Subject: Small camera aeroplane for our catalogue

Hello,

We sell model aircraft and training kits by catalogue to flying clubs, colleges and small survey teams. They keep asking for a small electric aeroplane that is flown through a live camera picture (FPV) and can also carry something useful. Please design one for us, with a span of 1,050 mm. We expect to build 3,000 a year.

One person launches it by hand and lands it on its belly in short, damp grass. Without a load it should weigh no more than 850 g ready to fly, stall at 35 km/h or less, and cruise for at least 25 minutes. It must carry 600 g, fixed so that the trim hardly changes, in turns of up to 45 degrees of bank. We want full control in dives up to 90 km/h. Nothing may cross the pilot's forward picture. Owners also want to strap a recording camera of up to 40 g on the nose. For flying at dusk it needs a red light on the left and a green one on the right.

At the field it comes apart without tools, and no piece may be larger than 850 × 350 × 250 mm.

It has to take what we already stock:
- three-cell battery, 11.1 V, 1800 mAh, 105 × 34 × 24 mm, 140 g, XT30 plug
- 20 A speed controller, 42 × 25 × 8 mm, so 222 W at full throttle
- 19 mm camera with M2 side screws
- flight controller and video transmitter, M2 holes on a 20 mm square
- video antenna with an SMA thread

It is a middle-priced product: cost matters, but it mustn't feel like a toy. We have an assembly room with a small machine shop, printers and a laser cutter. Our usual suppliers do sheet metal, machining, castings, plastics, rubber, foam, wood, composites, springs and circuit boards.

Regards,
Purchasing

## Design

## What the email fixes

Mass with payload is 0.65 + 0.60 = 1.25 kg. A 45° turn multiplies weight by 1.41, so the wings lift 17.3 N. The stall target sets the wing area: 0.146 m² at a lift coefficient of 1.1 stalls at 8.1 m/s (29 km/h) empty and 11.2 m/s (40 km/h) loaded. The root chord is 156 mm, falling to 113 mm near the tip.

## Keeping the propeller out of the picture

| Choice | Alternative | Why it loses |
|---|---|---|
| Pusher propeller round the tail boom | Propeller in the nose | It turns in front of the camera |
| | Pusher on a pylon | A 95 mm radius above a 27 mm crown puts thrust 122 mm high: 9 N pitches the nose down with 1.1 N m |
| Two plug-in wings | One-piece wing | 1,050 mm exceeds the 850 mm limit |
| Stabiliser on top of the fin | Stabiliser on the boom | It lies in the slipstream and nearer the grass |
| Plate frame in a foam pod | Foam alone | Clamps and screws find no hold in it |

## A motor with a boom through it

The boom is 8 mm outside and 6 mm inside. It passes through a fixed aluminium sleeve with an 8.05 mm bore. The stator sits on this sleeve, and the bell turns round it on two 10 × 15 × 4 mm bearings behind the stator, with 8.5 mm between their centres. The boom centres the motor, so the mount's screw holes have clearance.

At 1650 rpm/V the motor gives 60/(2π × 1650) × 20 A = 0.116 N m, about 0.11 after losses. The 190 mm propeller needs about 0.11 N m at 15,000 rpm (power coefficient 0.036) and then gives roughly 9 N static thrust (thrust coefficient 0.09), 0.73 of the loaded weight.

## Blades that leave the grass alone

An upright blade reaches 95 mm below the boom's axis; the belly lies at 68 mm. The blades therefore fold. The controller brakes the motor and the air swings them aft through 90°. Folded tips end at x = 492 mm, ahead of the fin's body at 557 mm.

At the unloaded 18,300 rpm I estimate a pull of 430 N per blade. The eye has about 34 mm² beside its hole, so the mean stress is 13 MPa, with a peak several times higher at the hole's edge. The hole is drilled after moulding, which keeps a weld line out of the eye. A full battery's 12.6 V gives 20,800 rpm and about 550 N, so the blades need a spin test at that speed.

## Wings that unlatch

A 7.8 × 6 mm joiner stays in the pod and enters a 9 × 8 mm spar in each wing. A 3 mm pin sets the incidence, and a snap latch holds the wing. Two ties pass bending to a 6 × 5 mm outer spar. In the loaded turn, with the foam's help ignored:

- joiner at the frame's side: 8.0 N × 247 mm / 30.3 mm³ = 65 MPa
- outer spar at the outer tie: 5.2 N × 157 mm / 11 mm³ = 74 MPa

A hard pull-up at 90 km/h lifts 383 Pa × 0.146 m² × 1.1 = 62 N, 3.6 times as much. That makes 234 MPa in the joiner and 266 MPa in the outer spar. Laminate tube, for which I take 100 MPa, would break. Joiner and spars are therefore carbon fibre tubes, for which I take 500 MPa. They must still be load-tested with their ties.

## Surfaces and servos

Need at 25 m/s (383 Pa), full throw, hinge coefficient 0.2 (rudder 0.25):

| Surface | Needs | Has, continuous |
|---|---|---|
| Aileron | 0.017 N m | 0.04 N m |
| Elevator | 0.014 N m | 0.04 N m |
| Rudder | 0.006 N m | 0.04 N m |

One 4.3 g servo type does all four. Its 10 mm arm drives a 13 mm horn. The V-shaped hinge grooves open by 30°, more than the largest throw of 25°.

## Payload, battery and nose

Two M3 posts at x = 272 and 294 mm carry the payload from the floor, close to the estimated balance point at 288 mm; a full load moves the balance by about 2 mm. The battery lies on hook-and-loop pads against a cross wall, under a strap. A platform above the video transmitter has slots for a camera strap and holds the antenna at x = 86 mm, behind the camera; further forward it would stand in the camera's view. The nose hatch has a 20 mm opening that passes the antenna's 17.5 mm cap.

## What each piece is made of

| Pieces | Material | Process | What that asks of the shape |
|---|---|---|---|
| Pod, hatches, wings, tail, surfaces | Bead foam | Bead moulding | Trailing edges of 3 mm, draft, hollows open to one side |
| Wing panels | Foam sheet | Die cutting | Flat, 2 mm |
| Frame plates, spar ties | Phenolic laminate | Routing | Tabs with relieved corners |
| Boom, joiner, wing spars | Carbon fibre | Sawn tube | Constant section; only the ends are worked |
| Pins, fin post, stabiliser spar | Phenolic laminate | Sawn rod | Constant section; only the ends are worked |
| Motor mount, camera mount, blades, tail socket, fin head | PA6-GF30 | Injection moulding | Even walls, draft |
| Latches, horns, tail cap | PA6 | Injection moulding | Snaps that can bend |
| Hatch grip, stabiliser cover | ASA | Injection moulding | Thin arched walls |
| Tip lenses | PC | Injection moulding | Open cup |
| Hinges | PET | Die cutting | Plain strip |
| Sleeve; bell and spacers | Aluminium 7075-T6; 6061-T6 | Turning | Bearing seats bored in one chucking |
| Yoke, boom clamps | Aluminium 6061-T6 | Milling | Mostly cut from one side |
| Pushrods | Stainless steel 304 | Wire bending | Z-bend and thread |
| Circuit boards | FR4 | Etching | Flat |

The plates' laminate insulates, which helps beside open solder joints, and costs less than carbon fibre. Stator, magnet ring, bearings, servos, the other electronics, magnets and fasteners are bought.

## Wires past a turning propeller

The tail's four cores run inside the boom to a plug behind a cap in the fin. A braided sleeve (not drawn) covers them, since carbon fibre conducts and the boom's sawn ends could chafe them and short the 5 V supply. Wing leads lie in grooves and end at spring contacts in the root. A distribution board feeds the motor through a 30 A fuse. The 5 V supply has its own 3 A fuse, so a motor fault leaves the controls alive. Neither fuse is in the model yet.

## Building and repairing it

1. Fit boards, nuts and posts to the plates, then plug plates and clamps into one frame side.
2. Push in and clamp the boom, close and glue the frame, and glue the pod round it.
3. Slide the motor along the boom and screw it on from behind.
4. Slide on the fin, pinch it, plug it in, and screw on the stabiliser.
5. Fit the blades, wings, battery and hatches.

The motor comes off the same way once the fin is removed.

## Verdicts

| Target | Verdict |
|---|---|
| 1,050 mm span | Met: the tips end 525 mm from the middle |
| 850 g | Met at the specified 650 g; a piece-by-piece estimate is nearer 735 g because the foam is dense. To be weighed |
| Stall at 35 km/h | Met by calculation: 29 km/h, or 31 at 735 g |
| 25 minutes | 20 Wh × 0.8 / 34 W = 28 minutes at 650 g; to be tested. At 735 g it takes about 34 W × (735/650)^1.5 = 41 W: 23 minutes, a miss unless the foam gets lighter |
| 600 g in a 45° turn | To be tested; 74 of 500 MPa in the outer spar. The load hangs under the thrust line, so the trim's change with throttle must be worked out |
| Control at 90 km/h | To be tested: by calculation a hard pull-up brings the outer spar to 266 of 500 MPa, and the boom bends by about 1°, see below. The wings must pass their load test first |
| Clear forward picture | Met: only the pod's rim lies ahead of the lens, by 4 mm, and at least 12.7 mm from its middle, 72° off the line of sight |
| Recording camera | Strap place met, but only with the nose hatch left off. The pod's crown stands about 20 mm above the platform, so a foam block of that height from the box goes under the camera. Camera, block and strap add about 43 g, and the hatch left off takes away 13 g, which together moves the balance 10 mm forward. A weight from the box restores it: (43 g × 223 mm − 13 g × 160 mm) / 250 mm = 30 g, as two steel half-shells that a hook-and-loop strap closes round the boom, against the fin. Their grip in a landing is to be tested. Block and half-shells are not drawn |
| Dusk lights | Each wing tip has a 20 mA LED under an opal cover, red left and green right; how far they show at dusk is to be tested |
| Largest piece, no tools | Met: body and tail 750 × 305 × 187 mm, of 850 × 350 × 250 mm allowed; wings unlatch by hand |
| Stocked equipment, 222 W | It all fits, the 34 mm battery between frame sides 36 mm apart. 222 W is for take-off and climb only, since the XT30 plug's 30 A is a peak rating. The flight controller, which reckons the power from the throttle by a scale to be measured on the bench, allows it for 20 s and then 148 W, which with the electronics draws 15 A, half that rating. A heating test of the plug must confirm both |
| Hand launch, damp grass | To be tested, above all loaded at 40 km/h: a throw at 8 m/s stays 3.2 m/s under that, which a run or headwind must supply. The boards need lacquer against damp, not yet specified |
| Middle price | Not costed; it needs quotes for 3,000 a year and a target price from you |

The boom's stiffness decides its material. In laminate, a 5 N tail load at 90 km/h bends it by 895 N mm × 192 mm / (7,000 MPa × 137 mm⁴) = 0.18 rad, about 10°, even with the motor sleeve steadying it. The servos are strong enough, but the tail would give way. The boom is therefore a carbon fibre tube. At 70,000 MPa it bends by 0.018 rad, about 1°, which costs the tail 383 Pa × 0.026 m² × 4 × 0.018 = 0.7 N of its 5 N.

Still open: a load under the belly touches the ground first, so it needs a skid of its own, which has to be designed; and the unloaded motor exceeds the bearings' greased limit of about 15,000 rpm, so its throttle must be capped or faster bearings chosen. The propeller passes behind the launching hand, so it starts only after release. The flight controller holds the motor off until 0.3 s after the push of the throw has ended; at 8 m/s the hand is then 2.4 m behind. In free fall that costs 0.44 m of height; the real loss must be tested loaded.

Release must wait for all the tests named above.

design.py (build123d, millimetres) builds the pieces and their assembly, and ends with product, the parts list, where each made piece names the folder of its shop programs. Part 1 of 4:

FILE: design.py
"""FPV aeroplane, 1050 mm span, with a folding pusher propeller that turns round the tail boom.

X runs aft from the nose, Y to the right wing and Z up. Sizes are from the datum: the nose, at the height of the boom's axis.
"""

from functools import cache
from itertools import cycle, pairwise
from math import acos, cos, degrees, hypot, pi, radians, sin, sqrt, tan

from build123d import *


AXIS_HEIGHT = 68  # of the boom over the belly
DRAFT, FOAM_DRAFT = 1, 2
BOND = 0.05  # glue line
DRILL_POINT = 0.3  # of a drill's diameter
EPP = "foam"
CARBON, LAMINATE = "carbon fibre", "phenolic laminate"  # tubes; plates and rods

# Pod: x, half width, belly, crown, widest line, fullness above and below it
POD = [(-2, 22, -39, -29, -35, 3.4, 3.4), (5, 24, -50, -25, -35, 3, 3.6), (14, 26, -58, -19, -35, 2.8, 3.8), (28, 28, -66, -12, -35, 2.6, 4),
       (50, 30, -68, -4, -33, 2.6, 4.5), (80, 31, -68, 5, -29, 2.6, 4.5), (120, 32, -68, 15, -23, 2.6, 4.5), (160, 32, -68, 21, -17, 2.6, 4.5),
       (200, 32, -68, 25, -12, 2.6, 4.5), (240, 32, -68, 26, -10, 2.6, 4.5), (280, 31, -67, 27, -10, 2.4, 4.5), (315, 30, -63, 26, -10, 2, 4),
       (350, 28, -55, 24, -10, 1.7, 3), (386, 26.5, -47, 24, -10, 1.52, 2)]
ROOT_Y, STUB_END = 37, (390, -8.5)
STUB = [(384, -1.6), (370, 3), (350, 9), (320, 15), (285, 18), (252, 16), (234, 10), (229, 4), (234, -2), (260, -7), (320, -13), (382, -16)]
SEAT = [(42, -25), (124, -19), (142, -2), (204, -2), (206, 4), (236, 4), (258, 13), (305, 13), (381, -4.5), (384, -8.5), (392, -8.5)]  # where the hatches lie on the pod
HATCH_GAP = 0.2
BAY = [(28, -55), (312, -55), (351, -38), (382, -20), (382, 40), (42, 40), (42, -19), (28, -21)]
POD_WALL, SCOOP_WALL = 4, 3.5
POD_POCKETS = [(90, 136, -27, 30), (141, 186, -8, 30), (191, 236, -8, 30), (241, 284, -14, 30), (289, 381, -21, 18.5)]  # from, to, top, depth; ribs stand between them
SIDE_SCOOP, SIDE_INLET = [(55, -48), (83, -45), (83, -54), (66, -54)], (69, 83, -54, -46)
TOP_SCOOP, TOP_SCOOP_HALF, TOP_INLET = [(98, 11), (132, 12), (132, 25), (98, 25)], 9, (124, 131, -7, 7)
FINGER_RECESS, FINGER_Y = (159, 185, -3, 8), 24
BELLY_STEP, STEP_Y = [(288, -70), (294, -61), (326, -40), (346, -21), (392, -21), (392, -70)], 23
AIR_OUTLET, AIR_OUTLET_HALF = (338, 362, -70, -25), 7
MAGNET_D, MAGNET_T, MAGNET_Y = 5, 2, 24
NOSE_MAGNETS, WING_MAGNETS = (72, 194), (216, 352)
GRIP = [(213, 0), (214, 14), (217, 26), (240, 26), (233, 16), (231, 0)]  # half of its plan
GRIP_ARCH, GRIP_T = (31.5, 25, -10, 2.6), 2
GRIP_SCOOP, GRIP_SCOOP_HALF = [(221, 14.5), (238, 14.5), (260, 27.5), (221, 27.5)], 10  # a fingertip goes under the arch

# Frame
SHEET, PLATE, FRAME_HALF = 1, 1.5, 18  # sides and shelves; bulkheads and root plates
RELIEF_D, TAB, CORNER_R = 1.6, 8, 3
FRAME_SIDE = [(29, -53), (60, -53), (66, -44), (86, -44), (92, -53), (311, -53), (349, -36), (381, -18), (381, -5), (305, 12.8), (240, 12.8), (208, 4), (146, 1), (126, -16), (46, -22), (29, -23)]
FRAME_WINDOWS = [[(97, -44), (120, -44), (120, -23), (97, -25)], [(131, -44), (195, -44), (195, -3), (149, -5), (131, -21)],
                 [(203, -44), (236, -44), (236, 5), (203, -3)], [(244, -44), (312, -44), (350, -24), (244, -24)], [(244, -11), (268, -11), (268, 6), (244, 6)]]
FLOOR_X, FLOOR_Z, FLOOR_TABS = (40, 301), -50, (50, 110, 170, 250, 285)
FLOOR_WINDOWS = [(60, 12), (80, 12), (100, 12), (119, 9), (149, 38), (194, 42), (241, 42)]  # middle, length
DECK_X, DECK_Z, DECK_TABS = (236, 357), -18, (252, 335)
DECK_WINDOWS = [(277, 66), (335, 32)]
STOP_X, STOP_TOP, STOP_TAB_Z = 125, -24, -36  # the wall that the battery lies against
SHELF_X, SHELF_Z, SHELF_TABS, SHELF_TAB = (269, 291), 10.3, (274, 286), 4  # for the positioning module, with only foam above it
PAYLOAD_X, PAYLOAD_POST = (272, 294), (5.5, 15)  # two M3 posts on either side of the balance point: flats, length
PLATFORM_X, PLATFORM_Z, PLATFORM_TABS = (38, 84), -28, (55, 75)
WINDOW_W = 20
NOSE_BULKHEAD_X, NOSE_BULKHEAD_Z, NOSE_TAB_Z = 33, (-54, -31), -40
MOTOR_BULKHEAD_X, MOTOR_BULKHEAD_Z, MOTOR_TAB_Z, MOTOR_TAB = 375.5, -18, -11.5, 6
BULKHEAD_EAR = (3.2, 1.6, 19.6)  # from so far under the axis; half its tip, and its reach
M2_CLEAR, M2_CORE, M3_CLEAR, DRIVER_HOLE = 2.2, 1.6, 3.2, 3
NUT_HOLE, NUT_SHANK, NUT_D, NUT_H = 3, 3.05, 4.4, 1.2  # M2 press nuts and standoffs, whose knurled shanks cut into the plate
CLAMP_X, CLAMP_T, CLAMP_OD, CLAMP_BEAM = (306, 358), 6, 13, (-8.5, -5.5)
CLAMP_SLIT, CLAMP_SCREW_Y, CLAMP_LUG, CLAMP_TAB = 1.6, 8.5, (11.5, 3.8), 3.5  # lug: reach, top
ROOT_PLATE_Y, ROOT_PLATE = 29.5, [(264, -3), (316, -3), (316, 9), (305, 12), (264, 12)]

# Boom and wing joints
BOOM_D, BOOM_BORE, BOOM_X = 8, 6, (CLAMP_X[0], 656)
KEY_D, KEY_L, KEY_IN, KEY_NOTCH = 2, 6, 3, 2.05  # a dowel in a notch at each end of the boom clocks and stops it
KEY_X, KEY_Z, KEY_HOLE = (BOOM_X[0] + KEY_IN, BOOM_X[1] - KEY_IN), CLAMP_BEAM[0], 1.98  # pressed into the front clamp and the tail socket
LEAD_IN = 0.5
SPAR_X, SPAR_Z, SPAR_D, SPAR_BORE, SPAR_END = 280, 6, 9, 8, 196  # roll-wrapped tube
JOINER_D, JOINER_BORE, JOINER_L = 7.8, 6, 290
OUTER_SPAR_X, OUTER_SPAR_Y, OUTER_SPAR_D, OUTER_SPAR_BORE, OUTER_SPAR_L = 292, 130, 6, 5, 340
TIE_Y, TIE_PITCH, TIE_EYES, TIE_HOLES, TIE_POCKET = (135, 191), 12.1, (12, 9), (9.1, 6.3), 3  # two ties pass the outer spar's moment to the inner one
OUTER_SPAR_UP, OUTER_SPAR_RISE = 10.7, 2.15  # over the underside at the break, and in degrees
ROD_D = 3  # pins and stabiliser spar
PIN_X, PIN_Z, PIN_Y, PIN_L, PIN_POINT, PIN_FUNNEL = 344, -1.5, 15, 57, (0.8, 2.5), (6.4, 5)  # it sets the incidence in the frame; point and funnel: across, long
PLUG_X, PLUG_Z, PIN_PITCH, SOCKET_L, CONTACT_GAP = 304, 4, 2.54, 8, 0.5  # four spring pins at 2.54 that press on flat pads
GROOVE_W, GROOVE_DEPTH = 3.6, 6.5  # for leads

# Wing sections: y, leading edge, trailing edge, thickness, droop of the nose
AFT_UPPER = [(1, 0), (0.9, 0.2), (0.8, 0.45), (0.65, 0.755), (0.5, 0.94)]  # share of the chord, and of the height over the trailing edge
UPPER = [(0.35, 1), (0.2, 0.92), (0.1, 0.77), (0.04, 0.6), (0.012, 0.46)]
LOWER = [(0, 0.3), (0.012, 0.17), (0.04, 0.08), (0.09, 0.025), (0.18, 0)]  # flat from here aft
TRAILING_EDGE = 3  # the least that beads fill
WING_Y, BREAK_Y, WING_TE_Z, INCIDENCE, DIHEDRAL = 37.2, 200, -9, 4, 3.2
WING = [(WING_Y, 234, 390, 17, 0), (BREAK_Y, 237, 389, 17, 0), (494, 268, 381, 13, 0)]
WING_TIP = [WING[-1], (504, 270, 382, 12.5, 0.7), (512, 273, 385, 11.5, 2), (519, 278, 388, 10, 3.7), (524, 286, 389, 8, 5.5)]
TIP_FENCE, TIP_FENCE_Y = [(330, 11), (342, 7), (355, 0), (390, 2), (390, 12), (350, 15)], (520, 525)
WING_SKIN, PANEL_T = 3.2, 2  # the wing is cored out from below between ribs, and closed by two panels
INNER_PANEL, OUTER_PANEL = [(249, 51), (374, 51), (374, 198), (251, 198)], [(251, 202), (355, 202), (344, 490), (279, 490)]
WING_CELLS = [[(252, 54), (272, 54), (272, 195), (254, 195)], [(288, 54), (339, 54), (339, 76), (371, 76), (371, 122), (288, 122)],
              [(298.5, 126), (371, 126), (371, 195), (298.5, 195)], [(254, 205), (285.5, 205), (285.5, 320), (265, 320)], [(266, 324), (285.5, 324), (285.5, 460), (279, 460)],
              [(298.5, 205), (352, 205), (349, 263), (298.5, 263)], [(298.5, 303), (348, 303), (345, 392), (298.5, 392)], [(298.5, 396), (345, 396), (341, 487), (298.5, 487)]]
WING_RIBS, RIB_T = [(314, 50, 200), (343, 50, 200), (323, 200, 492)], 3  # x, from, to
AILERON_HINGE, AILERON_HORN_Y = ((362, 202), (351, 491)), 296
LENS_X, LENS_Y, LENS_Z, LENS, LENS_WALL = 305, 519.5, 13, (24, 8, 5.5), 1.2
LIGHT_BOARD, LIGHT_BOARD_R, LAMP = (17, 5, 0.8), 1, (3.5, 2.8, 1.9)
LATCH_X, LATCH_T, LATCH_FLANGE_Y = (259, 320), 1.8, 48
LATCH_TOP, LATCH_SEAT, LATCH_FOOT, FLANGE_T = (18.5, 20.8, 17), (13.8, 14, 10.5), (0.5, -0.8, -3.5), 1.6  # heights at front, middle and rear
TAB_X, TAB_W, TAB_Z, TAB_T, TAB_END_Y, TAB_TAPER = 282, 15, 20, 1.1, 27, 0.15
TAB_LIP, TAB_NOTCH = 3.5, (19, 22.5)  # the lip turns up for a fingertip; the notch in the hatch: width, floor
BARB, BARB_W, LATCH_PLAY = 0.85, 8, 0.15  # the tab is rooted in the rib on both sides of the window that forms the barb

# Tail
STAB = [(0, 643, 748, 11, 0), (122, 668, 740, 8.5, 0), (138, 672, 743, 8, 0), (151, 678, 747, 6.5, 0)]
STAB_TE_Z, STAB_INCIDENCE = 110.5, -2.5
STAB_FENCE, STAB_FENCE_Y = [(682, 109), (748, 107), (748, 118), (715, 114), (686, 112)], (149.5, 152.5)
ELEVATOR_HINGE_X, ELEVATOR_HALF, ELEVATOR_HORN_Y = 716, 120.5, -38
STAB_SPAR_X, STAB_SPAR_L, STAB_SPAR_UP = 701, 260, 3
COVER_X, COVER_W, COVER_SEAT, COVER_T = (647, 709), 26, (111.8, 117.4, 115.4), 1.5
STAB_SCREWS, WELL_D, WELL_OD = (658, 684), 4.2, 6.6
HEAD_TOP, HEAD_W, HEAD_T, HEAD_BOSS_L, INSERT_D, INSERT_L = 109, 5.6, 3, 7, 3, 3
HEAD_REAR, HEAD_KEEL, HEAD_NOTCH = (688, 7.6), 2, (3.4, 1.6)  # x and width of its rear end; the lead is laid in the notch: length, floor
RUDDER_FOOT, FIN_SWEEP, FIN_WEDGE, FIN_HALF = (656, 10), 26.5, 5, 4  # the foot of the hinge line, and half the thickness along it
RUDDER_CHORD, RUDDER_Z, RUDDER_HORN_Z, FIN_END_X = 31, (11, 84), 45, 717
FIN_LEAD, FIN_FLAT = [(4, 567), (112, 653)], 34  # z and x of the leading edge; the sides are flat from so far ahead of the hinge
FIN_SADDLE, FIN_SADDLE_HALF = [(660, 112), (660, 101), (671, 85), (683, 85), (695, 103), (695, 112)], 6.9  # round the fin's head
FIN_TOP_REAR, FIN_END_HALF = [(704, 108.5), (FIN_END_X, 99)], 3.3  # each half is as thick as beads fill
BULGE = [(557, 5.5), (561, 8.8), (572, 11.8), (595, 13), (630, 12.2), (660, 10.3), (686, 7.8)]
FAIRING_Z, FAIRING = 4, [(572, 5, 0.3, 9), (582, 11, 1, 19), (598, 12, 3, 27), (630, 11.2, 3.5, 29), (646, 10.2, 3, 27), (654, 6, 1, 13)]  # x, half width at foot and top, top
SKID, SKID_HALF = [(578, -4), (582, -11), (642, -29), (660, -19), (675, -14), (684, -13), (686, -10), (686, -4)], 3.5
POST_AHEAD, POST_Z, POST_D, POST_BORE, POST_BOSS, POST_BOSS_L = 16, (6.5, 100.5), 4, 4.1, (5.8, 7), 12  # boss: along and across the fin
SOCKET_X, SOCKET_OD, SOCKET_BORE, SOCKET_SLIT, KEY_BOSS_D = (612, BOOM_X[1]), 11.4, 8.05, (1.4, 17), 4.6  # slit: width, length
PINCH_X, PINCH_Z, PINCH_LUG_D, PINCH_LUGS = 617, 7.2, 5.6, (5.75, 3.75)  # the lugs' reach to the left and right
TAIL_PLUG_AT, TAIL_PLUG = (671.5, -0.4), (9, 6.7, 3.2)  # the fin unplugs behind its cap
RISER_X, SPLICE_Z, SPLICE, LEAD_WAY_Y, LEAD_GROOVE = 625, 22, (8, 4, 2.4), (-2.6, 2.8), (6.8, 1.5)  # the groove beside the socket: reach, half height
CAP_D, CAP_T, CAP_KNOB, CAP_SHANK, CAP_BEAD, FIN_BORE = 9, 2, (5, 3.5), 6, (2.7, 0.45), 8.2  # bead: from the flange, high
ELEVATOR_PLUG_AT = (673.5, -6.5, 110.5)

# Hinges and linkages: u aft of the hinge line, v along it, w into the foam
HINGE_GAP, HINGE_BEVEL, END_GAP = 1.5, 15, 1
FILM_W, FILM_T = 12, 0.05
PAD, PAD_H = (5, 25, -9, 9), 0.6  # the surface is thicker over its horn
HORN_HOLE, HORN_T, HORN_R, HORN_BASE, HORN_SPIGOT = (1, -13), 1.5, 2.4, (7, 25, 5.8, 1), (9, 16, 2.5)
SERVO_ARM, ROD_L, SERVO_DEPTH = 10, 41.3, 4.2  # the servos lie flush
ELEVATOR_SERVO_DEPTH = 2.2  # it stands 2 proud, since beads need 3 of wall above it
SERVO_AT, ELEVATOR_SERVO_AT = ((HORN_HOLE[0] - sqrt(ROD_L ** 2 - (HORN_HOLE[1] + SERVO_ARM - w) ** 2), w) for w in (SERVO_DEPTH, ELEVATOR_SERVO_DEPTH))
SERVO_L, SERVO_T, SERVO_H, SERVO_SHAFT_IN, SERVO_TOP, SERVO_LUG = 20, 8.3, 16, 4.5, 5, 3.5  # 4.3 g servo
SERVO_PLUG, PLUG_BAY, PLUG_AHEAD = (9, 5, 3.4), 5.6, 4  # each servo unplugs in a bay at its foot
WIRE_D, WIRE_R, WIRE_OFFSET, WIRE_TAIL, WIRE_HOLE = 1.2, 1.3, 2.3, 4, 1.35
WIRE_END, WIRE_THREAD, WIRE_PITCH = ROD_L - 8.5, 10, 0.25  # M1.2
CLEVIS_L, CLEVIS_D, CLEVIS_W, CLEVIS_FORK, CLEVIS_BORE = 15, 3.4, 4, 5.5, 8.5  # it sets the neutral by 2 each way
AILERON_THROW, ELEVATOR_THROW, RUDDER_THROW = 20, 20, 25

# Motor and propeller; the motor's pieces have z = 0 at the front of the sleeve's flange, and z runs aft
FLANGE_X, PROP_ANGLE = 388.5, 45
MOUNT_L, MOUNT_RIM, MOUNT_SIDES, MOUNT_R, MOUNT_WALL, MOUNT_VENT = FLANGE_X - MOTOR_BULKHEAD_X - PLATE, 4, (30, 28), 3, 1.5, (8, 1.6)
MOUNT_SCREW_R, MOUNT_SEAT, MOUNT_HOLE, CORNERS = 16.6, 1.5, 2.4, (45, 135, 225, 315)  # the holes let the boom centre the motor
FLANGE_D, FLANGE_H, BOLT_R, BOSS_D = 24, 3, 9.5, 4.6  # four M2 on a 19 circle
PHASE_R, PHASE_ANGLES, PHASE_HOLE, LEAD_SLEEVE_L = 9, (250, 270, 290), 2.5, 6
FLANGE_HOLES = [(a + turn) % 360 for turn in (0, 90, 180, 270) for a in PHASE_ANGLES]  # three for the leads and nine for cooling air
PHASE_PLUG_AT, PHASE_PLUG, MOTOR_WINDOW = (374, -9.8), (18, 11, 5.2), (-12.8, 6, 7.5)  # MR30, which passes the bulkhead's window: foot, top, half width
SLEEVE_D, SLEEVE_BORE, STATOR_SEAT, COLLAR_D, SPIGOT_L = 9.98, 8.05, 10.96, 12, 1.5
STATOR_Z, STATOR_D, STATOR_BORE, STATOR_L, STATOR_SLOTS, WINDING = 6, 23, 11, 6, 12, 1.7  # size 2306
RING_ID, RING_OD, RING_L, POLES = 23.5, 26.8, 7, 14
BEARING_ID, BEARING_OD, BEARING_W, BEARING_SPLIT = 10, 15, 4, 12.2  # 6700ZZ
RING_SEAT, BEARING_SEAT = RING_OD + 0.04, BEARING_OD + 0.02  # both are bonded, since the thin rings bear no sure press fit
BEARING_Z, RACE_SPACER = (14.5, 23), (14.96, 13.5)  # outside and bore of the spacer between the outer rings
SPACER_Z, SPACER_L, SPACER_OD, SPACER_BORE = BEARING_Z[1] + BEARING_W, 1.5, 11.8, 10.05  # it passes the preload to the rear inner ring
WASHER_D, WASHER_T, WASHER_H = 12.6, 0.2, 0.8  # a wave washer, 1.18 high when free, that preloads both bearings with 15 N
CLIP_Z, CLIP_T, CLIP_GROOVE, CLIP_SLOT = SPACER_Z + SPACER_L + WASHER_H, 1, 9.6, 1.1  # DIN 471 10 x 1
GROOVE_Z, SLEEVE_END = CLIP_Z + CLIP_T - CLIP_SLOT, CLIP_Z + CLIP_T + 1.1
BELL_D, BELL_Z, BELL_STEP_D, WEB_Z, NECK_D, NECK_END, LIP_D = 28.4, 4.8, 26.2, (BEARING_Z[0], BEARING_Z[0] + 3), 17.6, SPACER_Z + 1, 13.6
RING_Z = STATOR_Z + (STATOR_L - RING_L) / 2
BELL_HOLE_D, BELL_HOLE_R, BELL_HOLES = 2.6, 11.7, [a + half for half in (0, 180) for a in (45, 67.5, 112.5, 135)]
YOKE_SCREW_R, YOKE_SCREWS, YOKE_EAR_R = 11.8, (90, 270), 2.5
BELL_VENT_D, BELL_VENT_Z, BELL_VENT_DEPTH, BELL_VENTS = 3, 14.6, 1.5, [k * 22.5 for k in range(16) if k * 22.5 not in YOKE_SCREWS]  # they throw the cooling air out
YOKE_BORE, YOKE_OD, YOKE_FLOOR, YOKE_H, YOKE_CORNER = 17.65, 22, 2.2, 11, 1.05  # the yoke's screws end flush with the bell's web, clear of the windings
PIVOT_R, FORK_REACH, FORK_GAP, CHEEK = 16, 19.6, 6.3, 3
BLADE_ROOT_R, BLADE_HEEL, BLADE_ROOT_W, BLADE_ROOT_L, PIVOT_HOLE = 4.5, 4.3, 6, 5.2, 3.05
STOP_FROM, STOP_HALF, BLADE_PLAY = 2, 4.7, 0.05  # the stops stand proud of the eye, which swings clear of the yoke
PIVOT_D, PIVOT_M, PIVOT_CORE, PIVOT_HEAD = 3, 2.5, 2.05, (5, 1.6)  # shoulder screw 3 x 9.3, M2.5
PIVOT_H = YOKE_FLOOR + BLADE_PLAY + STOP_HALF
# Blade sections: radius, leading edge, trailing edge, pitch angle, thickness
BLADE = [(21, -2.8, 2.8, 0, 8.4), (27, -5, 6, 20, 4.2), (34, -7.5, 9.5, 21, 2.8), (43, -8.5, 11, 17, 2.2), (56, -8, 10, 13, 1.8),
         (71, -6.5, 8, 10, 1.4), (84, -4.5, 5.7, 8.5, 1.1), (91, -3, 4, 8, 1), (95, -1.4, 1.6, 8, 0.9)]
BLADE_FOIL = [(0.025, 0.44), (0.1, 0.78), (0.28, 1), (0.5, 0.86), (0.75, 0.5), (1, 0)]  # share of the chord, and of the thickness
BLADE_CAMBER, BLADE_EDGE = 0.04, 0.7  # of the chord; the trailing edge is as thin as fills
CHAMFER = 0.3

# Nose and equipment
BEZEL_X, BEZEL, BEZEL_Z, BEZEL_R, BEZEL_WALL = 2, (34, 25, 10), -49.5, 5, 1.6  # width, height, depth
CAMERA, CAMERA_X, CAMERA_LENS_D, CAMERA_SCREW_X = (19, 19, 16), 11, 14, 18  # 19 mm micro camera
NOSE_WELLS, NOSE_WELL_D, NOSE_WELL_OD, NOSE_WELL_FLOOR = [(-12.9, -42), (12.9, -42)], 4, 6.6, 2.4  # its screws are reached from the front
ANTENNA_X, ANTENNA_CAP, ANTENNA_TOP, ANTENNA_STEM = 86, (17.5, 22), 27, 5  # behind the recording camera
SMA_D, SMA_PITCH, SMA_L, SMA_NUT, SMA_NUT_T, ANTENNA_FOOT = 6.35, 0.706, 9, 8, 1.7, 4  # SMA: 1/4-36
STACK_PITCH, SPACER_H, BOARD_T = 20, 3, 1.6  # 20 x 20 M2 pattern
VTX_X, FC_X, STACK_BOARD = 60, 100, 27
GPS, RECEIVER, RECEIVER_Z = (18, 18, 6), (11, 18, 3.5), -35.5
AERIAL_AT, AERIAL_WAY, AERIAL_D, AERIAL_L = (115, 20.5, -37), (0.55, 0.75, -0.37), 2.4, 48
BATTERY_X, BATTERY, STRAP_X, STRAP_W, STRAP_T = STOP_X + SHEET, (105, 34, 24), 176, 16, 0.8
BATTERY_PAD, BATTERY_PAD_Y = (90, 6, 1.5), 13.5
BATTERY_Z = FLOOR_Z + SHEET + BATTERY_PAD[2]
ESC_X, ESC = 335, (42, 25, 8)
HUB_X, HUB, HUB_R, HUB_HOLES = 269, (64, 34), 2, (57, 27)
PH_SOCKET, SH_SOCKET = (9.9, 4.5, 6), (6, 2.9, 4.3)  # JST PH and SH four-way; the SH plug passes through the boom
GH_10_SOCKET, GH_2_SOCKET = (15.75, 4.25, 4.2), (5.75, 4.25, 4.2)  # JST GH ten-way and two-way
# Only the wings' sockets, whose pins are alike, take the same plug: x, y, turn, size
HUB_SOCKETS = {"left wing": (-5.5, -13, 0, PH_SOCKET), "right wing": (-5.5, 13, 0, PH_SOCKET), "tail": (-4.5, 4, 90, SH_SOCKET), "throttle": (-4.5, -4, 90, GH_2_SOCKET),
               "controller": (27, 0, 90, GH_10_SOCKET)}
PLUG_GRIP, XT30, XT30_PITCH, XT30_X = 2, (13, 10, 5), 5, -19  # XT30 right-angle
ESC_PADS, ESC_HOLE, XT30_HOLE = (-14, 7.5), 2.15, 1.9
DROP_X, KEEL_Z = 303.2, -52  # the flight controller's leads go down behind the board, and forward under the floor
CORE_D, CORE_PITCH, CORE_COLOURS = 0.55, 0.6, ("black", "red", "orange", "white")  # 30 AWG


# ---------------------------------------------------------------- tools that shape many pieces

def rect(x0, x1, y0, y1):
    return [(x0, y0), (x1, y0), (x1, y1), (x0, y1)]


def polar(radius, angle):
    return radius * cos(radians(angle)), radius * sin(radians(angle))


def prism(plane, outline, depth, draft=0):
    """An outline raised from a plane, narrowing by the draft."""
    with BuildPart() as tool:
        with BuildSketch(plane):
            Polygon(*outline, align=None)
        extrude(amount=depth, taper=draft)
    return tool.part


def across(outline, y0, y1, draft=0):
    """An outline in x and z, drawn across from y0 to y1."""
    return prism(Plane.XZ.offset(-y0), outline, y0 - y1, draft)


def block(x0, x1, y0, y1, z0, z1):
    return Solid.make_box(x1 - x0, y1 - y0, z1 - z0, Plane((x0, y0, z0)))


def pin(start, way, d, length):
    return Solid.make_cylinder(d / 2, length, Plane(start, z_dir=way))


def blind_hole(floor, way, d, length):
    """From its floor outward, with the drill's point beneath."""
    return pin(floor, way, d, length) + Solid.make_cone(d / 2, 0, DRILL_POINT * d, Plane(floor, z_dir=-Vector(way)))


def channel(plane, d, length, depth):
    """A round-bottomed groove for a spar that lies along the plane's normal; it opens toward the plane's -y."""
    flare = d / 2 + depth * tan(radians(FOAM_DRAFT))
    with BuildPart() as tool:
        with BuildSketch(plane):
            with BuildLine():
                ThreePointArc((d / 2, 0), (0, d / 2), (-d / 2, 0))
                Polyline((-d / 2, 0), (-flare, -depth), (flare, -depth), (d / 2, 0))
            make_face()
        extrude(amount=length)
    return tool.part


def bow(ends, heights, rise, y0, y1, draft=0):
    """All between an arc in x and z and the same arc, or another, further up; drawn across from y0 to y1."""
    stations = (ends[0], sum(ends) / 2, ends[1])
    low = list(zip(stations, heights))
    high = list(zip(stations, rise if isinstance(rise, tuple) else [h + rise for h in heights]))
    with BuildPart() as tool:
        with BuildSketch(Plane.XZ.offset(-y0)):
            with BuildLine():
                ThreePointArc(*low)
                Line(low[2], high[2])
                ThreePointArc(*high)
                Line(high[0], low[0])
            make_face()
        extrude(amount=y0 - y1, taper=draft)
    return tool.part


def turned(outline):
    """An outline in radius and z, turned about Z."""
    with BuildPart() as piece:
        with BuildSketch(Plane.XZ):
            Polygon(*outline, align=None)
        revolve(axis=Axis.Z)
    return piece.part


def tube(d, bore, length):
    with BuildPart() as piece:
        with BuildSketch():
            Circle(d / 2)
            if bore:
                Circle(bore / 2, mode=Mode.SUBTRACT)
        extrude(amount=length)
    return piece.part


def mirrored(piece):
    with BuildPart() as other:
        add(piece)
        mirror(about=Plane.XZ, mode=Mode.REPLACE)
    return other.part


# ---------------------------------------------------------------- pod

def arch(x, half, top, mid, full):
    """Half of a section, from side to side. full: 2 is an ellipse, 4 nearly square, under 2 a ridge."""
    turns = [k * pi / 12 for k in range(13)]
    reach = [(abs(cos(t)) ** full + abs(sin(t)) ** full) ** (-1 / full) for t in turns]
    points = [Vector(x, half * r * cos(t), mid + (top - mid) * r * sin(t)) for r, t in zip(reach, turns)]
    way = Vector(0, 0, (top - mid) * pi / 12)
    return Edge.make_spline(points, [way, -way], parameters=list(range(13)), scale=False)


def pod_sections(wall=0):
    return [Face(Wire([arch(x, half - wall, crown - wall, mid, above), arch(x, half - wall, belly + wall, mid, below)]))
            for x, half, belly, crown, mid, above, below in (POD[3:] if wall else POD)]


@cache
def pod_hollow():
    with BuildPart() as hollow:
        loft(pod_sections(POD_WALL))
    return hollow.part


@cache
def pod_skin():
    with BuildPart() as skin:
        loft(pod_sections())
        with BuildSketch(Plane.XZ):
            with BuildLine():
                Spline(*STUB)
                ThreePointArc(STUB[-1], STUB_END, STUB[0])
            make_face()
        extrude(amount=ROOT_Y, both=True)
    return skin.part


def magnet_seat(x, y):
    """The plane of the hatches' seat, where two magnets meet."""
    (x0, z0), (x1, z1) = next((a, b) for a, b in pairwise(SEAT) if a[0] <= x <= b[0])
    return Plane((x, y, z0 + (z1 - z0) * (x - x0) / (x1 - x0)), x_dir=(x1 - x0, 0, z1 - z0), z_dir=(z0 - z1, 0, x1 - x0))


def motor_room():
    """Round the motor mount and its bulkhead."""
    side = MOUNT_SIDES[0] + 0.5
    with BuildPart() as room:
        with BuildSketch(Plane.YZ.offset(MOTOR_BULKHEAD_X - 3)):
            RectangleRounded(side, side, MOUNT_R, rotation=45)
        extrude(amount=22)
    return room.part


@cache
def pod_rooms():
    """What the core of the mould hollows out of the left half."""
    width, height, depth = BEZEL
    foot, top, cheek = BEZEL_Z - height / 2 - 0.2, BEZEL_Z + height / 2 + 0.2, CAMERA[0] / 2 + BEZEL_WALL + 0.4
    with BuildPart() as rooms:
        add(pod_hollow())
        add(Part([across(rect(x0, x1, -AXIS_HEIGHT, roof), 0, -deep, FOAM_DRAFT).solid() for x0, x1, roof, deep in POD_POCKETS]), mode=Mode.INTERSECT)
        add(across(BAY, 0, -FRAME_HALF - SHEET - BOND, FOAM_DRAFT))
        add(across(rect(-10, BEZEL_X + depth + 0.3, foot - 10, top), 0, -width / 2 - 0.2))
        add(across(rect(0, BAY[0][0] + 3, BEZEL_Z - 4, top), 0, -width / 2 + 0.4))
        add(across(rect(0, NOSE_BULKHEAD_X + 0.3, foot, top), 0, -cheek))
        add(across(rect(0, BAY[0][0], foot - 10, top), 0, -cheek))
        add(across(rect(*AIR_OUTLET), 0, -AIR_OUTLET_HALF, FOAM_DRAFT))
        for x in PAYLOAD_X:
            add(pin((x, 0, FLOOR_Z), (0, 0, -1), PAYLOAD_POST[0] + 1.1, 20))
        add(motor_room())
    return rooms.part


def aerial_plane(side):
    """At a whip's foot, with its normal along the whip."""
    (x, y, z), (dx, dy, dz) = AERIAL_AT, AERIAL_WAY
    return Plane((x, side * y, z), z_dir=(dx, side * dy, dz))


@cache
def moulded_pod():
    """The left half."""
    half, (mouth, deep) = POD[9][1], PIN_FUNNEL
    with BuildPart() as pod:
        add(pod_skin())
        add(across([(-10, -80), (SEAT[-1][0], -80), *SEAT[::-1], (SEAT[0][0] - 2, 30), (-10, 30)], 0, -50), mode=Mode.INTERSECT)
        add(pod_rooms(), mode=Mode.SUBTRACT)
        add(across(SIDE_SCOOP, -half - 2, -half + 5, FOAM_DRAFT), mode=Mode.SUBTRACT)
        add(across(rect(*SIDE_INLET), -half + 5, -FRAME_HALF, FOAM_DRAFT), mode=Mode.SUBTRACT)
        add(across(BELLY_STEP, -STEP_Y, -ROOT_Y, -FOAM_DRAFT), mode=Mode.SUBTRACT)
        # recess with a ledge for the root plate, and ways for joiner, pin and wing socket
        (x0, z0), (x1, z1) = ROOT_PLATE[:2]
        add(across([(x0 - 0.5, z0), (x1 + 0.5, z1), (x1 + 0.5, 30), (x0 - 0.5, 30)], -ROOT_Y - 1, -ROOT_PLATE_Y + BOND), mode=Mode.SUBTRACT)
        add(pin((SPAR_X, -ROOT_Y, SPAR_Z), (0, 1, 0), SPAR_BORE + 0.2, 20), mode=Mode.SUBTRACT)
        add(pin((PIN_X, -ROOT_Y, PIN_Z), (0, 1, 0), ROD_D + 0.4, ROOT_Y - PIN_Y), mode=Mode.SUBTRACT)
        add(Solid.make_cone(mouth / 2, ROD_D / 2, deep, Plane((PIN_X, -ROOT_Y, PIN_Z), z_dir=(0, 1, 0))), mode=Mode.SUBTRACT)
        add(block(PLUG_X - 6, PLUG_X + 6, -ROOT_Y, -FRAME_HALF, PLUG_Z - 2.5, PLUG_Z + 2.5), mode=Mode.SUBTRACT)
        with Locations(*(magnet_seat(x, -MAGNET_Y) for x in NOSE_MAGNETS + WING_MAGNETS)):
            Cylinder(MAGNET_D / 2 + BOND, 2 * MAGNET_T, mode=Mode.SUBTRACT)
    return pod.part


@cache
def make_pod_left():
    whip = aerial_plane(-1)
    with BuildPart() as pod:
        add(moulded_pod())
        add(pin(whip.origin, whip.z_dir, AERIAL_D + 2 * BOND, AERIAL_L), mode=Mode.SUBTRACT)
    return pod.part


def make_pod_right():
    return mirrored(make_pod_left())


def hatch_hollow(x0, x1, scoop, scoop_half):
    """The hollow under a hatch, which leaves a wall round its scoop; the frame's sides stand up into it and locate the hatch."""
    half = FRAME_HALF + SHEET + 0.3
    with BuildPart() as hollow:
        add(pod_hollow())
        add(block(x0, x1, -half, half, -30, 40), mode=Mode.INTERSECT)
        with BuildSketch(Plane.XZ):
            Polygon(*scoop, align=None)
            offset(amount=SCOOP_WALL, kind=Kind.INTERSECTION)
        extrude(amount=scoop_half + SCOOP_WALL, both=True, mode=Mode.SUBTRACT)
    return hollow.part


def nose_hatch_rooms():
    with BuildPart() as rooms:
        add(hatch_hollow(SEAT[0][0] - 4, SEAT[4][0] + 4, TOP_SCOOP, TOP_SCOOP_HALF))
        for side in (1, -1):
            add(across(rect(*FINGER_RECESS), side * ROOT_Y, side * FINGER_Y))
    return rooms.part


def make_nose_hatch():
    front, rear = SEAT[0][0], SEAT[3][0]
    with BuildPart() as hatch:
        add(pod_skin())
        add(across([*SEAT[:4], (rear, 40), (front, 40)], 50, -50) & block(front + HATCH_GAP, rear - HATCH_GAP, -45, 45, -45, 35), mode=Mode.INTERSECT)
        add(nose_hatch_rooms(), mode=Mode.SUBTRACT)
        add(across(TOP_SCOOP, TOP_SCOOP_HALF, -TOP_SCOOP_HALF), mode=Mode.SUBTRACT)
        add(block(*TOP_INLET, -10, 20), mode=Mode.SUBTRACT)
        add(pin((ANTENNA_X, 0, PLATFORM_Z), (0, 0, 1), ANTENNA_CAP[0] + 2.5, 60), mode=Mode.SUBTRACT)  # it lifts off past the antenna's cap
        with Locations(*(magnet_seat(x, y) for x in NOSE_MAGNETS for y in (MAGNET_Y, -MAGNET_Y))):
            Cylinder(MAGNET_D / 2 + BOND, 2 * MAGNET_T, mode=Mode.SUBTRACT)
    return hatch.part


def grip_arch(grow):
    half, top, mid, full = GRIP_ARCH
    edge = arch(GRIP[0][0] - 20, half + grow, top + grow, mid, full)
    return Solid.extrude(Face(Wire([edge, Edge.make_line(edge @ 1, edge @ 0)])), (70, 0, 0))


def grip_plan(grow=0):
    with BuildPart() as tool:
        with BuildSketch() as plan:
            Polygon(*GRIP, *[(x, -y) for x, y in GRIP[-2:0:-1]], align=None)
            fillet(plan.vertices(), 2)
            if grow:
                offset(amount=grow)
        extrude(amount=40)
    return tool.part


def make_hatch_grip():
    with BuildPart() as grip:
        add(grip_arch(GRIP_T))
        add(grip_arch(0), mode=Mode.SUBTRACT)
        add(grip_plan(), mode=Mode.INTERSECT)
    return grip.part


def wing_hatch_rooms():
    room = motor_room().bounding_box()
    with BuildPart() as rooms:
        add(hatch_hollow(SEAT[3][0] - 4, room.min.X + 1, GRIP_SCOOP, GRIP_SCOOP_HALF))
        add(motor_room())
        add(block(room.min.X, room.max.X, room.min.Y, room.max.Y, -20, 0))  # it lifts off past the mount's corners
    return rooms.part


def make_wing_hatch():
    front = SEAT[3][0] + HATCH_GAP
    with BuildPart() as hatch:
        add(pod_skin())
        add(across([(front, SEAT[4][1]), *SEAT[5:], (SEAT[-1][0], 40), (front, 40)], 50, -50), mode=Mode.INTERSECT)
        add(wing_hatch_rooms(), mode=Mode.SUBTRACT)
        add(grip_plan(0.2) - grip_arch(0), mode=Mode.SUBTRACT)
        add(across(GRIP_SCOOP, GRIP_SCOOP_HALF, -GRIP_SCOOP_HALF), mode=Mode.SUBTRACT)
        for side in (1, -1):  # notches for the latches' tabs
            add(across(rect(TAB_X - TAB_NOTCH[0] / 2, TAB_X + TAB_NOTCH[0] / 2, 0, 40), side * 40, side * TAB_NOTCH[1]), mode=Mode.SUBTRACT)
        with Locations(*(magnet_seat(x, y) for x in WING_MAGNETS for y in (MAGNET_Y, -MAGNET_Y))):
            Cylinder(MAGNET_D / 2 + BOND, 2 * MAGNET_T, mode=Mode.SUBTRACT)
    return hatch.part


def nose_wells():
    with BuildPart() as wells:
        with BuildSketch(Plane.XY.offset(NOSE_BULKHEAD_X - BEZEL_X - NOSE_WELL_FLOOR)):
            with Locations(*((y, z - BEZEL_Z) for y, z in NOSE_WELLS)):
                Circle(NOSE_WELL_D / 2)
        extrude(amount=-NOSE_BULKHEAD_X, taper=-DRAFT / 2)
    return wells.part


def make_camera_mount():
    """Origin: the middle of its face; z runs aft, y up."""
    width, height, depth = BEZEL
    length, inner = NOSE_BULKHEAD_X - BEZEL_X, CAMERA[0] / 2 + BOND
    with BuildPart() as mount:
        with BuildSketch(Plane.XY.offset(depth)):
            RectangleRounded(width, height, BEZEL_R)
        extrude(amount=-depth, taper=DRAFT)
        fillet(mount.faces().sort_by(Axis.Z)[0].edges(), 1.4)
        with BuildSketch(Plane.XY.offset(depth)):
            RectangleRounded(width - 2 * BEZEL_WALL, height - 2 * BEZEL_WALL, BEZEL_R - BEZEL_WALL)
        extrude(amount=BEZEL_WALL - depth, taper=DRAFT, mode=Mode.SUBTRACT)
        # cheeks, floor and screw wells
        with BuildSketch(Plane.XY.offset(1)):
            with Locations((inner + BEZEL_WALL / 2, -1), (-inner - BEZEL_WALL / 2, -1)):
                Rectangle(BEZEL_WALL + 0.1, height - 3)
            with Locations((0, -height / 2 + 0.5 + BEZEL_WALL / 2)):
                Rectangle(2 * inner + BEZEL_WALL, BEZEL_WALL)
        extrude(amount=length - 1, taper=DRAFT / 2)
        with BuildSketch(Plane.XY.offset(1)):
            with Locations(*((y, z - BEZEL_Z) for y, z in NOSE_WELLS)):
                Circle(NOSE_WELL_OD / 2)
        extrude(amount=length - 1, taper=DRAFT / 2)
        add(nose_wells(), mode=Mode.SUBTRACT)
        with Locations(*((y, z - BEZEL_Z, length) for y, z in NOSE_WELLS)):
            Hole(M2_CLEAR / 2, 2 * NOSE_WELL_FLOOR)
        Cylinder(CAMERA_LENS_D / 2 + 0.5, 3 * BEZEL_WALL, mode=Mode.SUBTRACT)
        add(pin((-width, 0, CAMERA_SCREW_X - BEZEL_X), (1, 0, 0), M2_CLEAR, 2 * width), mode=Mode.SUBTRACT)
    return mount.part


# ---------------------------------------------------------------- frame

def square(x, pitch_x, pitch_y):
    return [(x + i * pitch_x / 2, j * pitch_y / 2) for i in (-1, 1) for j in (-1, 1)]


def rounded(outline, radius):
    with BuildSketch() as face:
        Polygon(*outline, align=None)
        fillet(face.vertices(), radius)
    return face.sketch


def tabbed(outline, tabs, length=TAB):
    """A plate between the frame's sides: its tabs pass through them, with a relief at each root."""
    with BuildSketch() as face:
        add(outline)
        with Locations(*((x, 0) for x in tabs)):
            Rectangle(length, 2 * (FRAME_HALF + SHEET))
        with Locations(*(p for x in tabs for p in square(x, length + RELIEF_D, 2 * FRAME_HALF))):
            Circle(RELIEF_D / 2, mode=Mode.SUBTRACT)
    return face.sketch


def make_frame_side():
    """x aft and y up, from the datum."""
    with BuildPart() as side:
        with BuildSketch():
            add(rounded(FRAME_SIDE, 2))
            for window in FRAME_WINDOWS:
                add(rounded(window, CORNER_R), mode=Mode.SUBTRACT)
            with Locations(*((x, z + SHEET / 2) for tabs, z in ((FLOOR_TABS, FLOOR_Z), (DECK_TABS, DECK_Z), (PLATFORM_TABS, PLATFORM_Z)) for x in tabs)):
                SlotCenterToCenter(TAB, SHEET + 2 * BOND, mode=Mode.SUBTRACT)
            with Locations(*((x, SHELF_Z + SHEET / 2) for x in SHELF_TABS)):
                SlotCenterToCenter(SHELF_TAB, SHEET + 2 * BOND, mode=Mode.SUBTRACT)
            for x, z, length, thick in ((NOSE_BULKHEAD_X, NOSE_TAB_Z, TAB, PLATE), (STOP_X, STOP_TAB_Z, TAB, SHEET), (MOTOR_BULKHEAD_X, MOTOR_TAB_Z, MOTOR_TAB, PLATE)):
                with Locations((x + thick / 2, z)):
                    SlotCenterToCenter(length, thick + 2 * BOND, rotation=90, mode=Mode.SUBTRACT)
            with Locations(*((x + CLAMP_TAB / 2, sum(CLAMP_BEAM) / 2) for x in CLAMP_X)):
                SlotCenterToCenter(CLAMP_TAB, CLAMP_BEAM[1] - CLAMP_BEAM[0] + 2 * BOND, mode=Mode.SUBTRACT)
            with Locations((PIN_X, PIN_Z)):
                SlotCenterToCenter(1, ROD_D + 0.1, mode=Mode.SUBTRACT)
            with Locations((PLUG_X - 2, PLUG_Z)):
                SlotCenterToCenter(9, 5, mode=Mode.SUBTRACT)
            with Locations((SPAR_X, SPAR_Z)):
                Circle(JOINER_D / 2 + BOND, mode=Mode.SUBTRACT)
        extrude(amount=SHEET)
    return side.part


def shelf(ends, tabs, windows, holes):
    with BuildSketch() as face:
        add(tabbed(rounded(rect(*ends, -FRAME_HALF, FRAME_HALF), 2), tabs))
        for x, length in windows:
            with Locations((x, 0)):
                RectangleRounded(length, WINDOW_W, CORNER_R, mode=Mode.SUBTRACT)
        with Locations(*holes):
            Circle(NUT_HOLE / 2, mode=Mode.SUBTRACT)
    return face.sketch


def make_battery_floor():
    with BuildPart() as floor:
        with BuildSketch():
            add(shelf(FLOOR_X, FLOOR_TABS, FLOOR_WINDOWS, square(VTX_X, STACK_PITCH, STACK_PITCH) + square(FC_X, STACK_PITCH, STACK_PITCH)))
            with Locations(*((x, 0) for x in PAYLOAD_X)):
                Circle(M3_CLEAR / 2, mode=Mode.SUBTRACT)
        extrude(amount=SHEET)
    return floor.part


def make_deck():
    with BuildPart() as deck:
        extrude(shelf(DECK_X, DECK_TABS, DECK_WINDOWS, square(HUB_X, *HUB_HOLES)), SHEET)
    return deck.part


def make_battery_stop():
    """x up and y to the left, from the boom's axis."""
    with BuildPart() as stop:
        extrude(tabbed(rounded(rect(FLOOR_Z + SHEET, STOP_TOP, -FRAME_HALF, FRAME_HALF), 2), [STOP_TAB_Z]), SHEET)
    return stop.part


def make_module_shelf():
    with BuildPart() as plate:
        extrude(tabbed(rounded(rect(*SHELF_X, -FRAME_HALF, FRAME_HALF), 1), SHELF_TABS, SHELF_TAB), SHEET)
    return plate.part


def make_camera_platform():
    """Takes an action camera when the nose hatch is left off; its tongue carries the antenna."""
    x0, x1 = PLATFORM_X
    outline = [(x0, -FRAME_HALF), (x1, -FRAME_HALF), (x1, -7), (ANTENNA_X + 7, -7), (ANTENNA_X + 7, 7), (x1, 7), (x1, FRAME_HALF), (x0, FRAME_HALF)]
    with BuildPart() as platform:
        with BuildSketch():
            add(tabbed(rounded(outline, 2), PLATFORM_TABS))
            with Locations((ANTENNA_X, 0)):
                Circle(3.25, mode=Mode.SUBTRACT)
            with Locations(*square(VTX_X, STACK_PITCH, STACK_PITCH)):  # a driver reaches the screws below
                Circle(DRIVER_HOLE / 2, mode=Mode.SUBTRACT)
            with Locations((VTX_X, 0)):  # the transmitter's warm air rises through it
                RectangleRounded(12, WINDOW_W, CORNER_R, mode=Mode.SUBTRACT)
            with Locations((sum(PLATFORM_TABS) / 2, 14.3), (sum(PLATFORM_TABS) / 2, -14.3)):  # for a camera strap
                SlotCenterToCenter(STRAP_W, 2.5, mode=Mode.SUBTRACT)
        extrude(amount=SHEET)
    return platform.part


def make_nose_bulkhead():
    """x up and y to the left, from the boom's axis."""
    with BuildPart() as bulkhead:
        with BuildSketch():
            add(tabbed(rounded(rect(*NOSE_BULKHEAD_Z, -FRAME_HALF, FRAME_HALF), 2), [NOSE_TAB_Z]))
            with Locations((NOSE_TAB_Z - 2, 0)):
                RectangleRounded(15, 15, CORNER_R, mode=Mode.SUBTRACT)
            with Locations(*((z, y) for y, z in NOSE_WELLS)):
                Circle(NUT_HOLE / 2, mode=Mode.SUBTRACT)
        extrude(amount=PLATE)
    return bulkhead.part


def make_motor_bulkhead():
    """x up and y to the left, from the boom's axis."""
    (under, tip, reach), (foot, top, wide) = BULKHEAD_EAR, MOTOR_WINDOW
    half = [(-reach, 2 * tip), (MOTOR_BULKHEAD_Z, FRAME_HALF), (-under, FRAME_HALF), (-tip, reach), (tip, reach), (reach, tip)]
    with BuildPart() as bulkhead:
        with BuildSketch():
            add(tabbed(rounded(half + [(z, -y) for z, y in half[::-1]], 1), [MOTOR_TAB_Z], MOTOR_TAB))
            add(rounded(rect(foot, top, -wide, wide), 1.5), mode=Mode.SUBTRACT)
            with PolarLocations(MOUNT_SCREW_R, 4):
                Circle(NUT_HOLE / 2, mode=Mode.SUBTRACT)
        extrude(amount=PLATE)
    return bulkhead.part


def make_root_plate():
    """x aft and y up, from the datum. The wing's latch snaps over its tongue."""
    top, half = ROOT_PLATE[-1][1], TAB_W / 2
    tongue = [(TAB_X + half, top), (TAB_X + half, TAB_Z - BOND), (TAB_X - half, TAB_Z - BOND), (TAB_X - half, top)]
    with BuildPart() as plate:
        with BuildSketch():
            add(rounded(ROOT_PLATE[:-1] + tongue + ROOT_PLATE[-1:], 0.9))
            with Locations((SPAR_X, SPAR_Z)):
                Circle(JOINER_D / 2 + BOND, mode=Mode.SUBTRACT)
            with Locations((PLUG_X, PLUG_Z)):
                SlotCenterToCenter(4 * PIN_PITCH, PIN_PITCH + 2 * BOND, mode=Mode.SUBTRACT)
        extrude(amount=PLATE)
    return plate.part


def clamp_outline():
    reach, top = CLAMP_LUG
    with BuildSketch() as face:
        Circle(CLAMP_OD / 2)
        Polygon(*rect(-FRAME_HALF - SHEET, FRAME_HALF + SHEET, *CLAMP_BEAM), align=None)
        Polygon(*rect(0, reach, CLAMP_BEAM[1], top), align=None)
        Polygon(*rect(-CLAMP_OD / 2, 0, CLAMP_BEAM[1], 0), align=None)
        fillet([v for v in face.vertices() if abs(v.X) < reach + 1 and abs(v.Y) > 1], 1.6)
    return face.sketch

def make_boom_clamp():
    """x to the right and y up, from the boom's axis. Its shoulders lie between the frame's sides; the front clamp takes the boom's key."""
    reach, top = CLAMP_LUG
    with BuildPart() as clamp:
        with BuildSketch():
            add(clamp_outline())
            Circle(SLEEVE_BORE / 2, mode=Mode.SUBTRACT)
        extrude(amount=CLAMP_T)
        chamfer(clamp.edges().filter_by(GeomType.CIRCLE).filter_by(lambda e: abs(e.radius - SLEEVE_BORE / 2) < 0.01).sort_by(Axis.Z)[-1], LEAD_IN)
        add(block(0, reach + 1, -CLAMP_SLIT / 2, CLAMP_SLIT / 2, 0, CLAMP_T), mode=Mode.SUBTRACT)
        with Locations((FRAME_HALF + SHEET, sum(CLAMP_BEAM) / 2, CLAMP_T), (-FRAME_HALF - SHEET, sum(CLAMP_BEAM) / 2, CLAMP_T)):
            Box(2 * SHEET, CLAMP_OD, 2 * (CLAMP_T - CLAMP_TAB), mode=Mode.SUBTRACT)
        add(pin((CLAMP_SCREW_Y, top, CLAMP_T / 2), (0, -1, 0), M2_CLEAR, top), mode=Mode.SUBTRACT)
        add(pin((CLAMP_SCREW_Y, 0, CLAMP_T / 2), (0, -1, 0), 2, -CLAMP_BEAM[0]), mode=Mode.SUBTRACT)
        add(pin((0, 0, KEY_IN), (0, -1, 0), KEY_HOLE, -KEY_Z), mode=Mode.SUBTRACT)
    return clamp.part


def make_boom():
    """z runs aft, x to the right, y up."""
    length = BOOM_X[1] - BOOM_X[0]
    with BuildPart() as boom:
        add(tube(BOOM_D, BOOM_BORE, length))
        with BuildSketch(Plane((0, 0, 0), x_dir=(0, 0, 1), z_dir=(0, -1, 0))):
            with Locations((0, 0), (length, 0)):
                SlotCenterToCenter(2 * KEY_IN, KEY_NOTCH)
        extrude(amount=BOOM_D, mode=Mode.SUBTRACT)
    return boom.part


def make_wing_joiner():
    with BuildPart() as joiner:
        add(tube(JOINER_D, JOINER_BORE, JOINER_L))
        chamfer(joiner.edges().filter_by(GeomType.CIRCLE).group_by(SortBy.RADIUS)[-1], LEAD_IN)
    return joiner.part


def make_wing_spar():
    return tube(SPAR_D, SPAR_BORE, SPAR_END - WING_Y - LATCH_T)


def make_outer_spar():
    return tube(OUTER_SPAR_D, OUTER_SPAR_BORE, OUTER_SPAR_L)


def tie_outline(grow=0):
    """The inner spar's axis is its origin, and x runs to the outer spar's."""
    big, small = (eye / 2 + grow for eye in TIE_EYES)
    lean = degrees(acos((big - small) / TIE_PITCH))
    with BuildSketch() as face:
        with BuildLine():
            inner, outer = CenterArc((0, 0), big, lean, 360 - 2 * lean), CenterArc((TIE_PITCH, 0), small, -lean, 2 * lean)
            Line(inner @ 1, outer @ 0)
            Line(outer @ 1, inner @ 0)
        make_face()
    return face.sketch


def make_spar_tie():
    with BuildPart() as tie:
        with BuildSketch():
            add(tie_outline())
            for x, d in zip((0, TIE_PITCH), TIE_HOLES):
                with Locations((x, 0)):
                    Circle(d / 2, mode=Mode.SUBTRACT)
        extrude(amount=PLATE)
    return tie.part


def make_locating_pin():
    tip, length = PIN_POINT
    return turned([(0, 0), (tip / 2, 0), (ROD_D / 2, length), (ROD_D / 2, PIN_L), (0, PIN_L)])


def make_fin_post():
    return tube(POST_D, 0, round((POST_Z[1] - POST_Z[0]) / cos(radians(FIN_SWEEP)) - 0.4))


def make_stabiliser_spar():
    return tube(ROD_D, 0, STAB_SPAR_L)


# ---------------------------------------------------------------- hinges and linkages

def wing_base(x, y):
    """The height of the wing's flat underside."""
    return WING_TE_Z + (WING[0][2] - x) * tan(radians(INCIDENCE)) + max(abs(y) - BREAK_Y, 0) * tan(radians(DIHEDRAL))


def stab_base(x, y=0):
    return STAB_TE_Z + (STAB[0][2] - x) * tan(radians(STAB_INCIDENCE))


def rudder_line(z, ahead=0):
    """x of the rudder's hinge line at a height, or of a line so far ahead of it."""
    return RUDDER_FOOT[0] + (z - RUDDER_FOOT[1]) * tan(radians(FIN_SWEEP)) - ahead / cos(radians(FIN_SWEEP))


def hinge_plane(origin, along, inward):
    """A control surface's plane at its horn: x is u, y is v and z is w."""
    return Plane(origin, x_dir=Vector(along).cross(Vector(inward)), z_dir=inward)


def aileron_plane(side):
    a, b = (Vector(x, side * y, wing_base(x, y)) for x, y in AILERON_HINGE)
    inward = (tan(radians(INCIDENCE)), -side * tan(radians(DIHEDRAL)), 1)
    return hinge_plane(a + (b - a) * ((AILERON_HORN_Y - abs(a.Y)) / abs(b.Y - a.Y)), (b - a) * side, inward)


AILERON_SPAN = [(y - AILERON_HORN_Y) / aileron_plane(1).y_dir.Y for _, y in AILERON_HINGE]
ELEVATOR_PLANE = hinge_plane((ELEVATOR_HINGE_X, ELEVATOR_HORN_Y, stab_base(ELEVATOR_HINGE_X)), (0, 1, 0), (tan(radians(STAB_INCIDENCE)), 0, 1))
ELEVATOR_SPAN = [y - ELEVATOR_HORN_Y for y in (-ELEVATOR_HALF, ELEVATOR_HALF)]
FIN_UP, FIN_AFT = Vector(sin(radians(FIN_SWEEP)), 0, cos(radians(FIN_SWEEP))), Vector(cos(radians(FIN_SWEEP)), 0, -sin(radians(FIN_SWEEP)))
RUDDER_PLANE = hinge_plane((rudder_line(RUDDER_HORN_Z), FIN_HALF, RUDDER_HORN_Z), FIN_UP, Vector(0, -1, 0) - FIN_AFT * tan(radians(FIN_WEDGE)))
RUDDER_SPAN = [(z - RUDDER_HORN_Z) / FIN_UP.Z for z in RUDDER_Z]


def behind_hinge(plane, span, gap):
    """All that lies behind a hinge groove's wall. A negative gap gives the fixed wall, and a positive one the moving wall."""
    lean = tan(radians(HINGE_BEVEL)) * (1 if gap > 0 else -1)
    return plane.location * across([(gap - 2 * lean, -2), (60, -2), (60, 20), (gap + 20 * lean, 20)], span[1], span[0])


def servo_pocket(plane, side, shaft, bay=0):
    """The servo lies flat, a Z-bend's step beside the horn."""
    u, floor = shaft[0] - SERVO_SHAFT_IN, shaft[1] + SERVO_T / 2
    with BuildPart() as pocket:
        for u0, u1, v0, v1 in ((u, u + SERVO_L, -SERVO_TOP - SERVO_H - bay, -SERVO_TOP),
                               (u - SERVO_LUG - 0.3, u + SERVO_L + SERVO_LUG + 0.3, -SERVO_TOP - 4.5, -SERVO_TOP - 1.5),
                               (shaft[0] - 7, shaft[0] + 7, -SERVO_TOP - 1.5, 3.5)):
            add(prism(Plane.XY.offset(floor), rect(u0, u1, side * (v0 - WIRE_OFFSET), side * (v1 - WIRE_OFFSET)), -floor - 3, -FOAM_DRAFT))
    return plane.location * pocket.part


def plug_point(along=0, side=1, up=SERVO_PLUG[2] / 2):
    """A point of the plug that lies in a servo's bay, from the middle of its length."""
    return SERVO_AT[0] - SERVO_SHAFT_IN + SERVO_L - PLUG_AHEAD - SERVO_PLUG[0] / 2 + along, -side * (WIRE_OFFSET + SERVO_TOP + SERVO_H + PLUG_BAY / 2), SERVO_AT[1] + SERVO_T / 2 - up


def control_surface(skin, plane, span):
    """The part of a skin behind the hinge, with a pad over its horn and a slot for the horn's spigot."""
    u0, u1, high = HORN_SPIGOT
    with BuildPart() as surface:
        add(skin)
        add(behind_hinge(plane, span, HINGE_GAP / 2), mode=Mode.INTERSECT)
        add(skin.moved(Location(plane.z_dir * PAD_H)) & (plane.location * block(*PAD, 1.5, 20)))
        add(plane.location * block(u0 - 0.1, u1 + 0.1, -HORN_T / 2 - BOND, HORN_T / 2 + BOND, -1, high + 0.2), mode=Mode.SUBTRACT)
    return surface.part


def hinge_film(span):
    with BuildPart() as film:
        with BuildSketch():
            RectangleRounded(FILM_W, round(span[1] - span[0]) - 12, 2)
        extrude(amount=FILM_T)
    return film.part


def make_aileron_hinge():
    return hinge_film(AILERON_SPAN)


def make_elevator_hinge():
    return hinge_film(ELEVATOR_SPAN)


def make_rudder_hinge():
    return hinge_film(RUDDER_SPAN)


def make_horn():
    """x is u and y is w, from the hinge line."""
    u0, u1, width, thick = HORN_BASE
    with BuildPart() as horn:
        with BuildSketch():
            with BuildLine() as corners:
                CenterArc(HORN_HOLE, HORN_R, 0, 360)
                Line((u0 + 1, -thick), (u1 - 2, -thick))
            make_hull(corners.edges())
            Polygon(*rect(*HORN_SPIGOT[:2], 0, HORN_SPIGOT[2]), align=None)
            with Locations(HORN_HOLE):
                Circle(WIRE_HOLE / 2, mode=Mode.SUBTRACT)
        extrude(amount=HORN_T / 2, both=True)
        add(block(u0, u1, -thick, 0, -width / 2, width / 2))
    return horn.part


def make_pushrod():
    """The Z-bend's axis is Y; the other end is threaded for the clevis."""
    y = WIRE_OFFSET
    with BuildPart() as rod:
        with BuildLine() as path:
            FilletPolyline((-WIRE_TAIL, -y), (0, -y), (0, y), (WIRE_END, y), radius=WIRE_R)
        with BuildSketch(Plane((-WIRE_TAIL, -y, 0), z_dir=(1, 0, 0))):
            Circle(WIRE_D / 2)
        sweep(path=path.line)
    return rod.part


# ---------------------------------------------------------------- wings

def aerofoil(base, y, lead, trail, thick, droop):
    def point(u, h):
        x = lead + u * (trail - lead)
        return Vector(x, y, base(x, y) + h - droop * (1 - u))

    points, run = [point(u, TRAILING_EDGE + h * (thick - TRAILING_EDGE)) for u, h in AFT_UPPER] + [point(u, h * thick) for u, h in UPPER + LOWER], [0]
    for a, b in pairwise(AFT_UPPER + UPPER + LOWER):
        run.append(run[-1] + hypot(a[0] - b[0], (a[1] - b[1]) / 9))
    return Face(Wire([Edge.make_spline(points, parameters=run), Edge.make_line(points[-1], point(1, 0)), Edge.make_line(point(1, 0), points[0])]))


@cache
def wing_skin():
    with BuildPart() as skin:
        loft([aerofoil(wing_base, *row) for row in WING], ruled=True)
    return skin.part
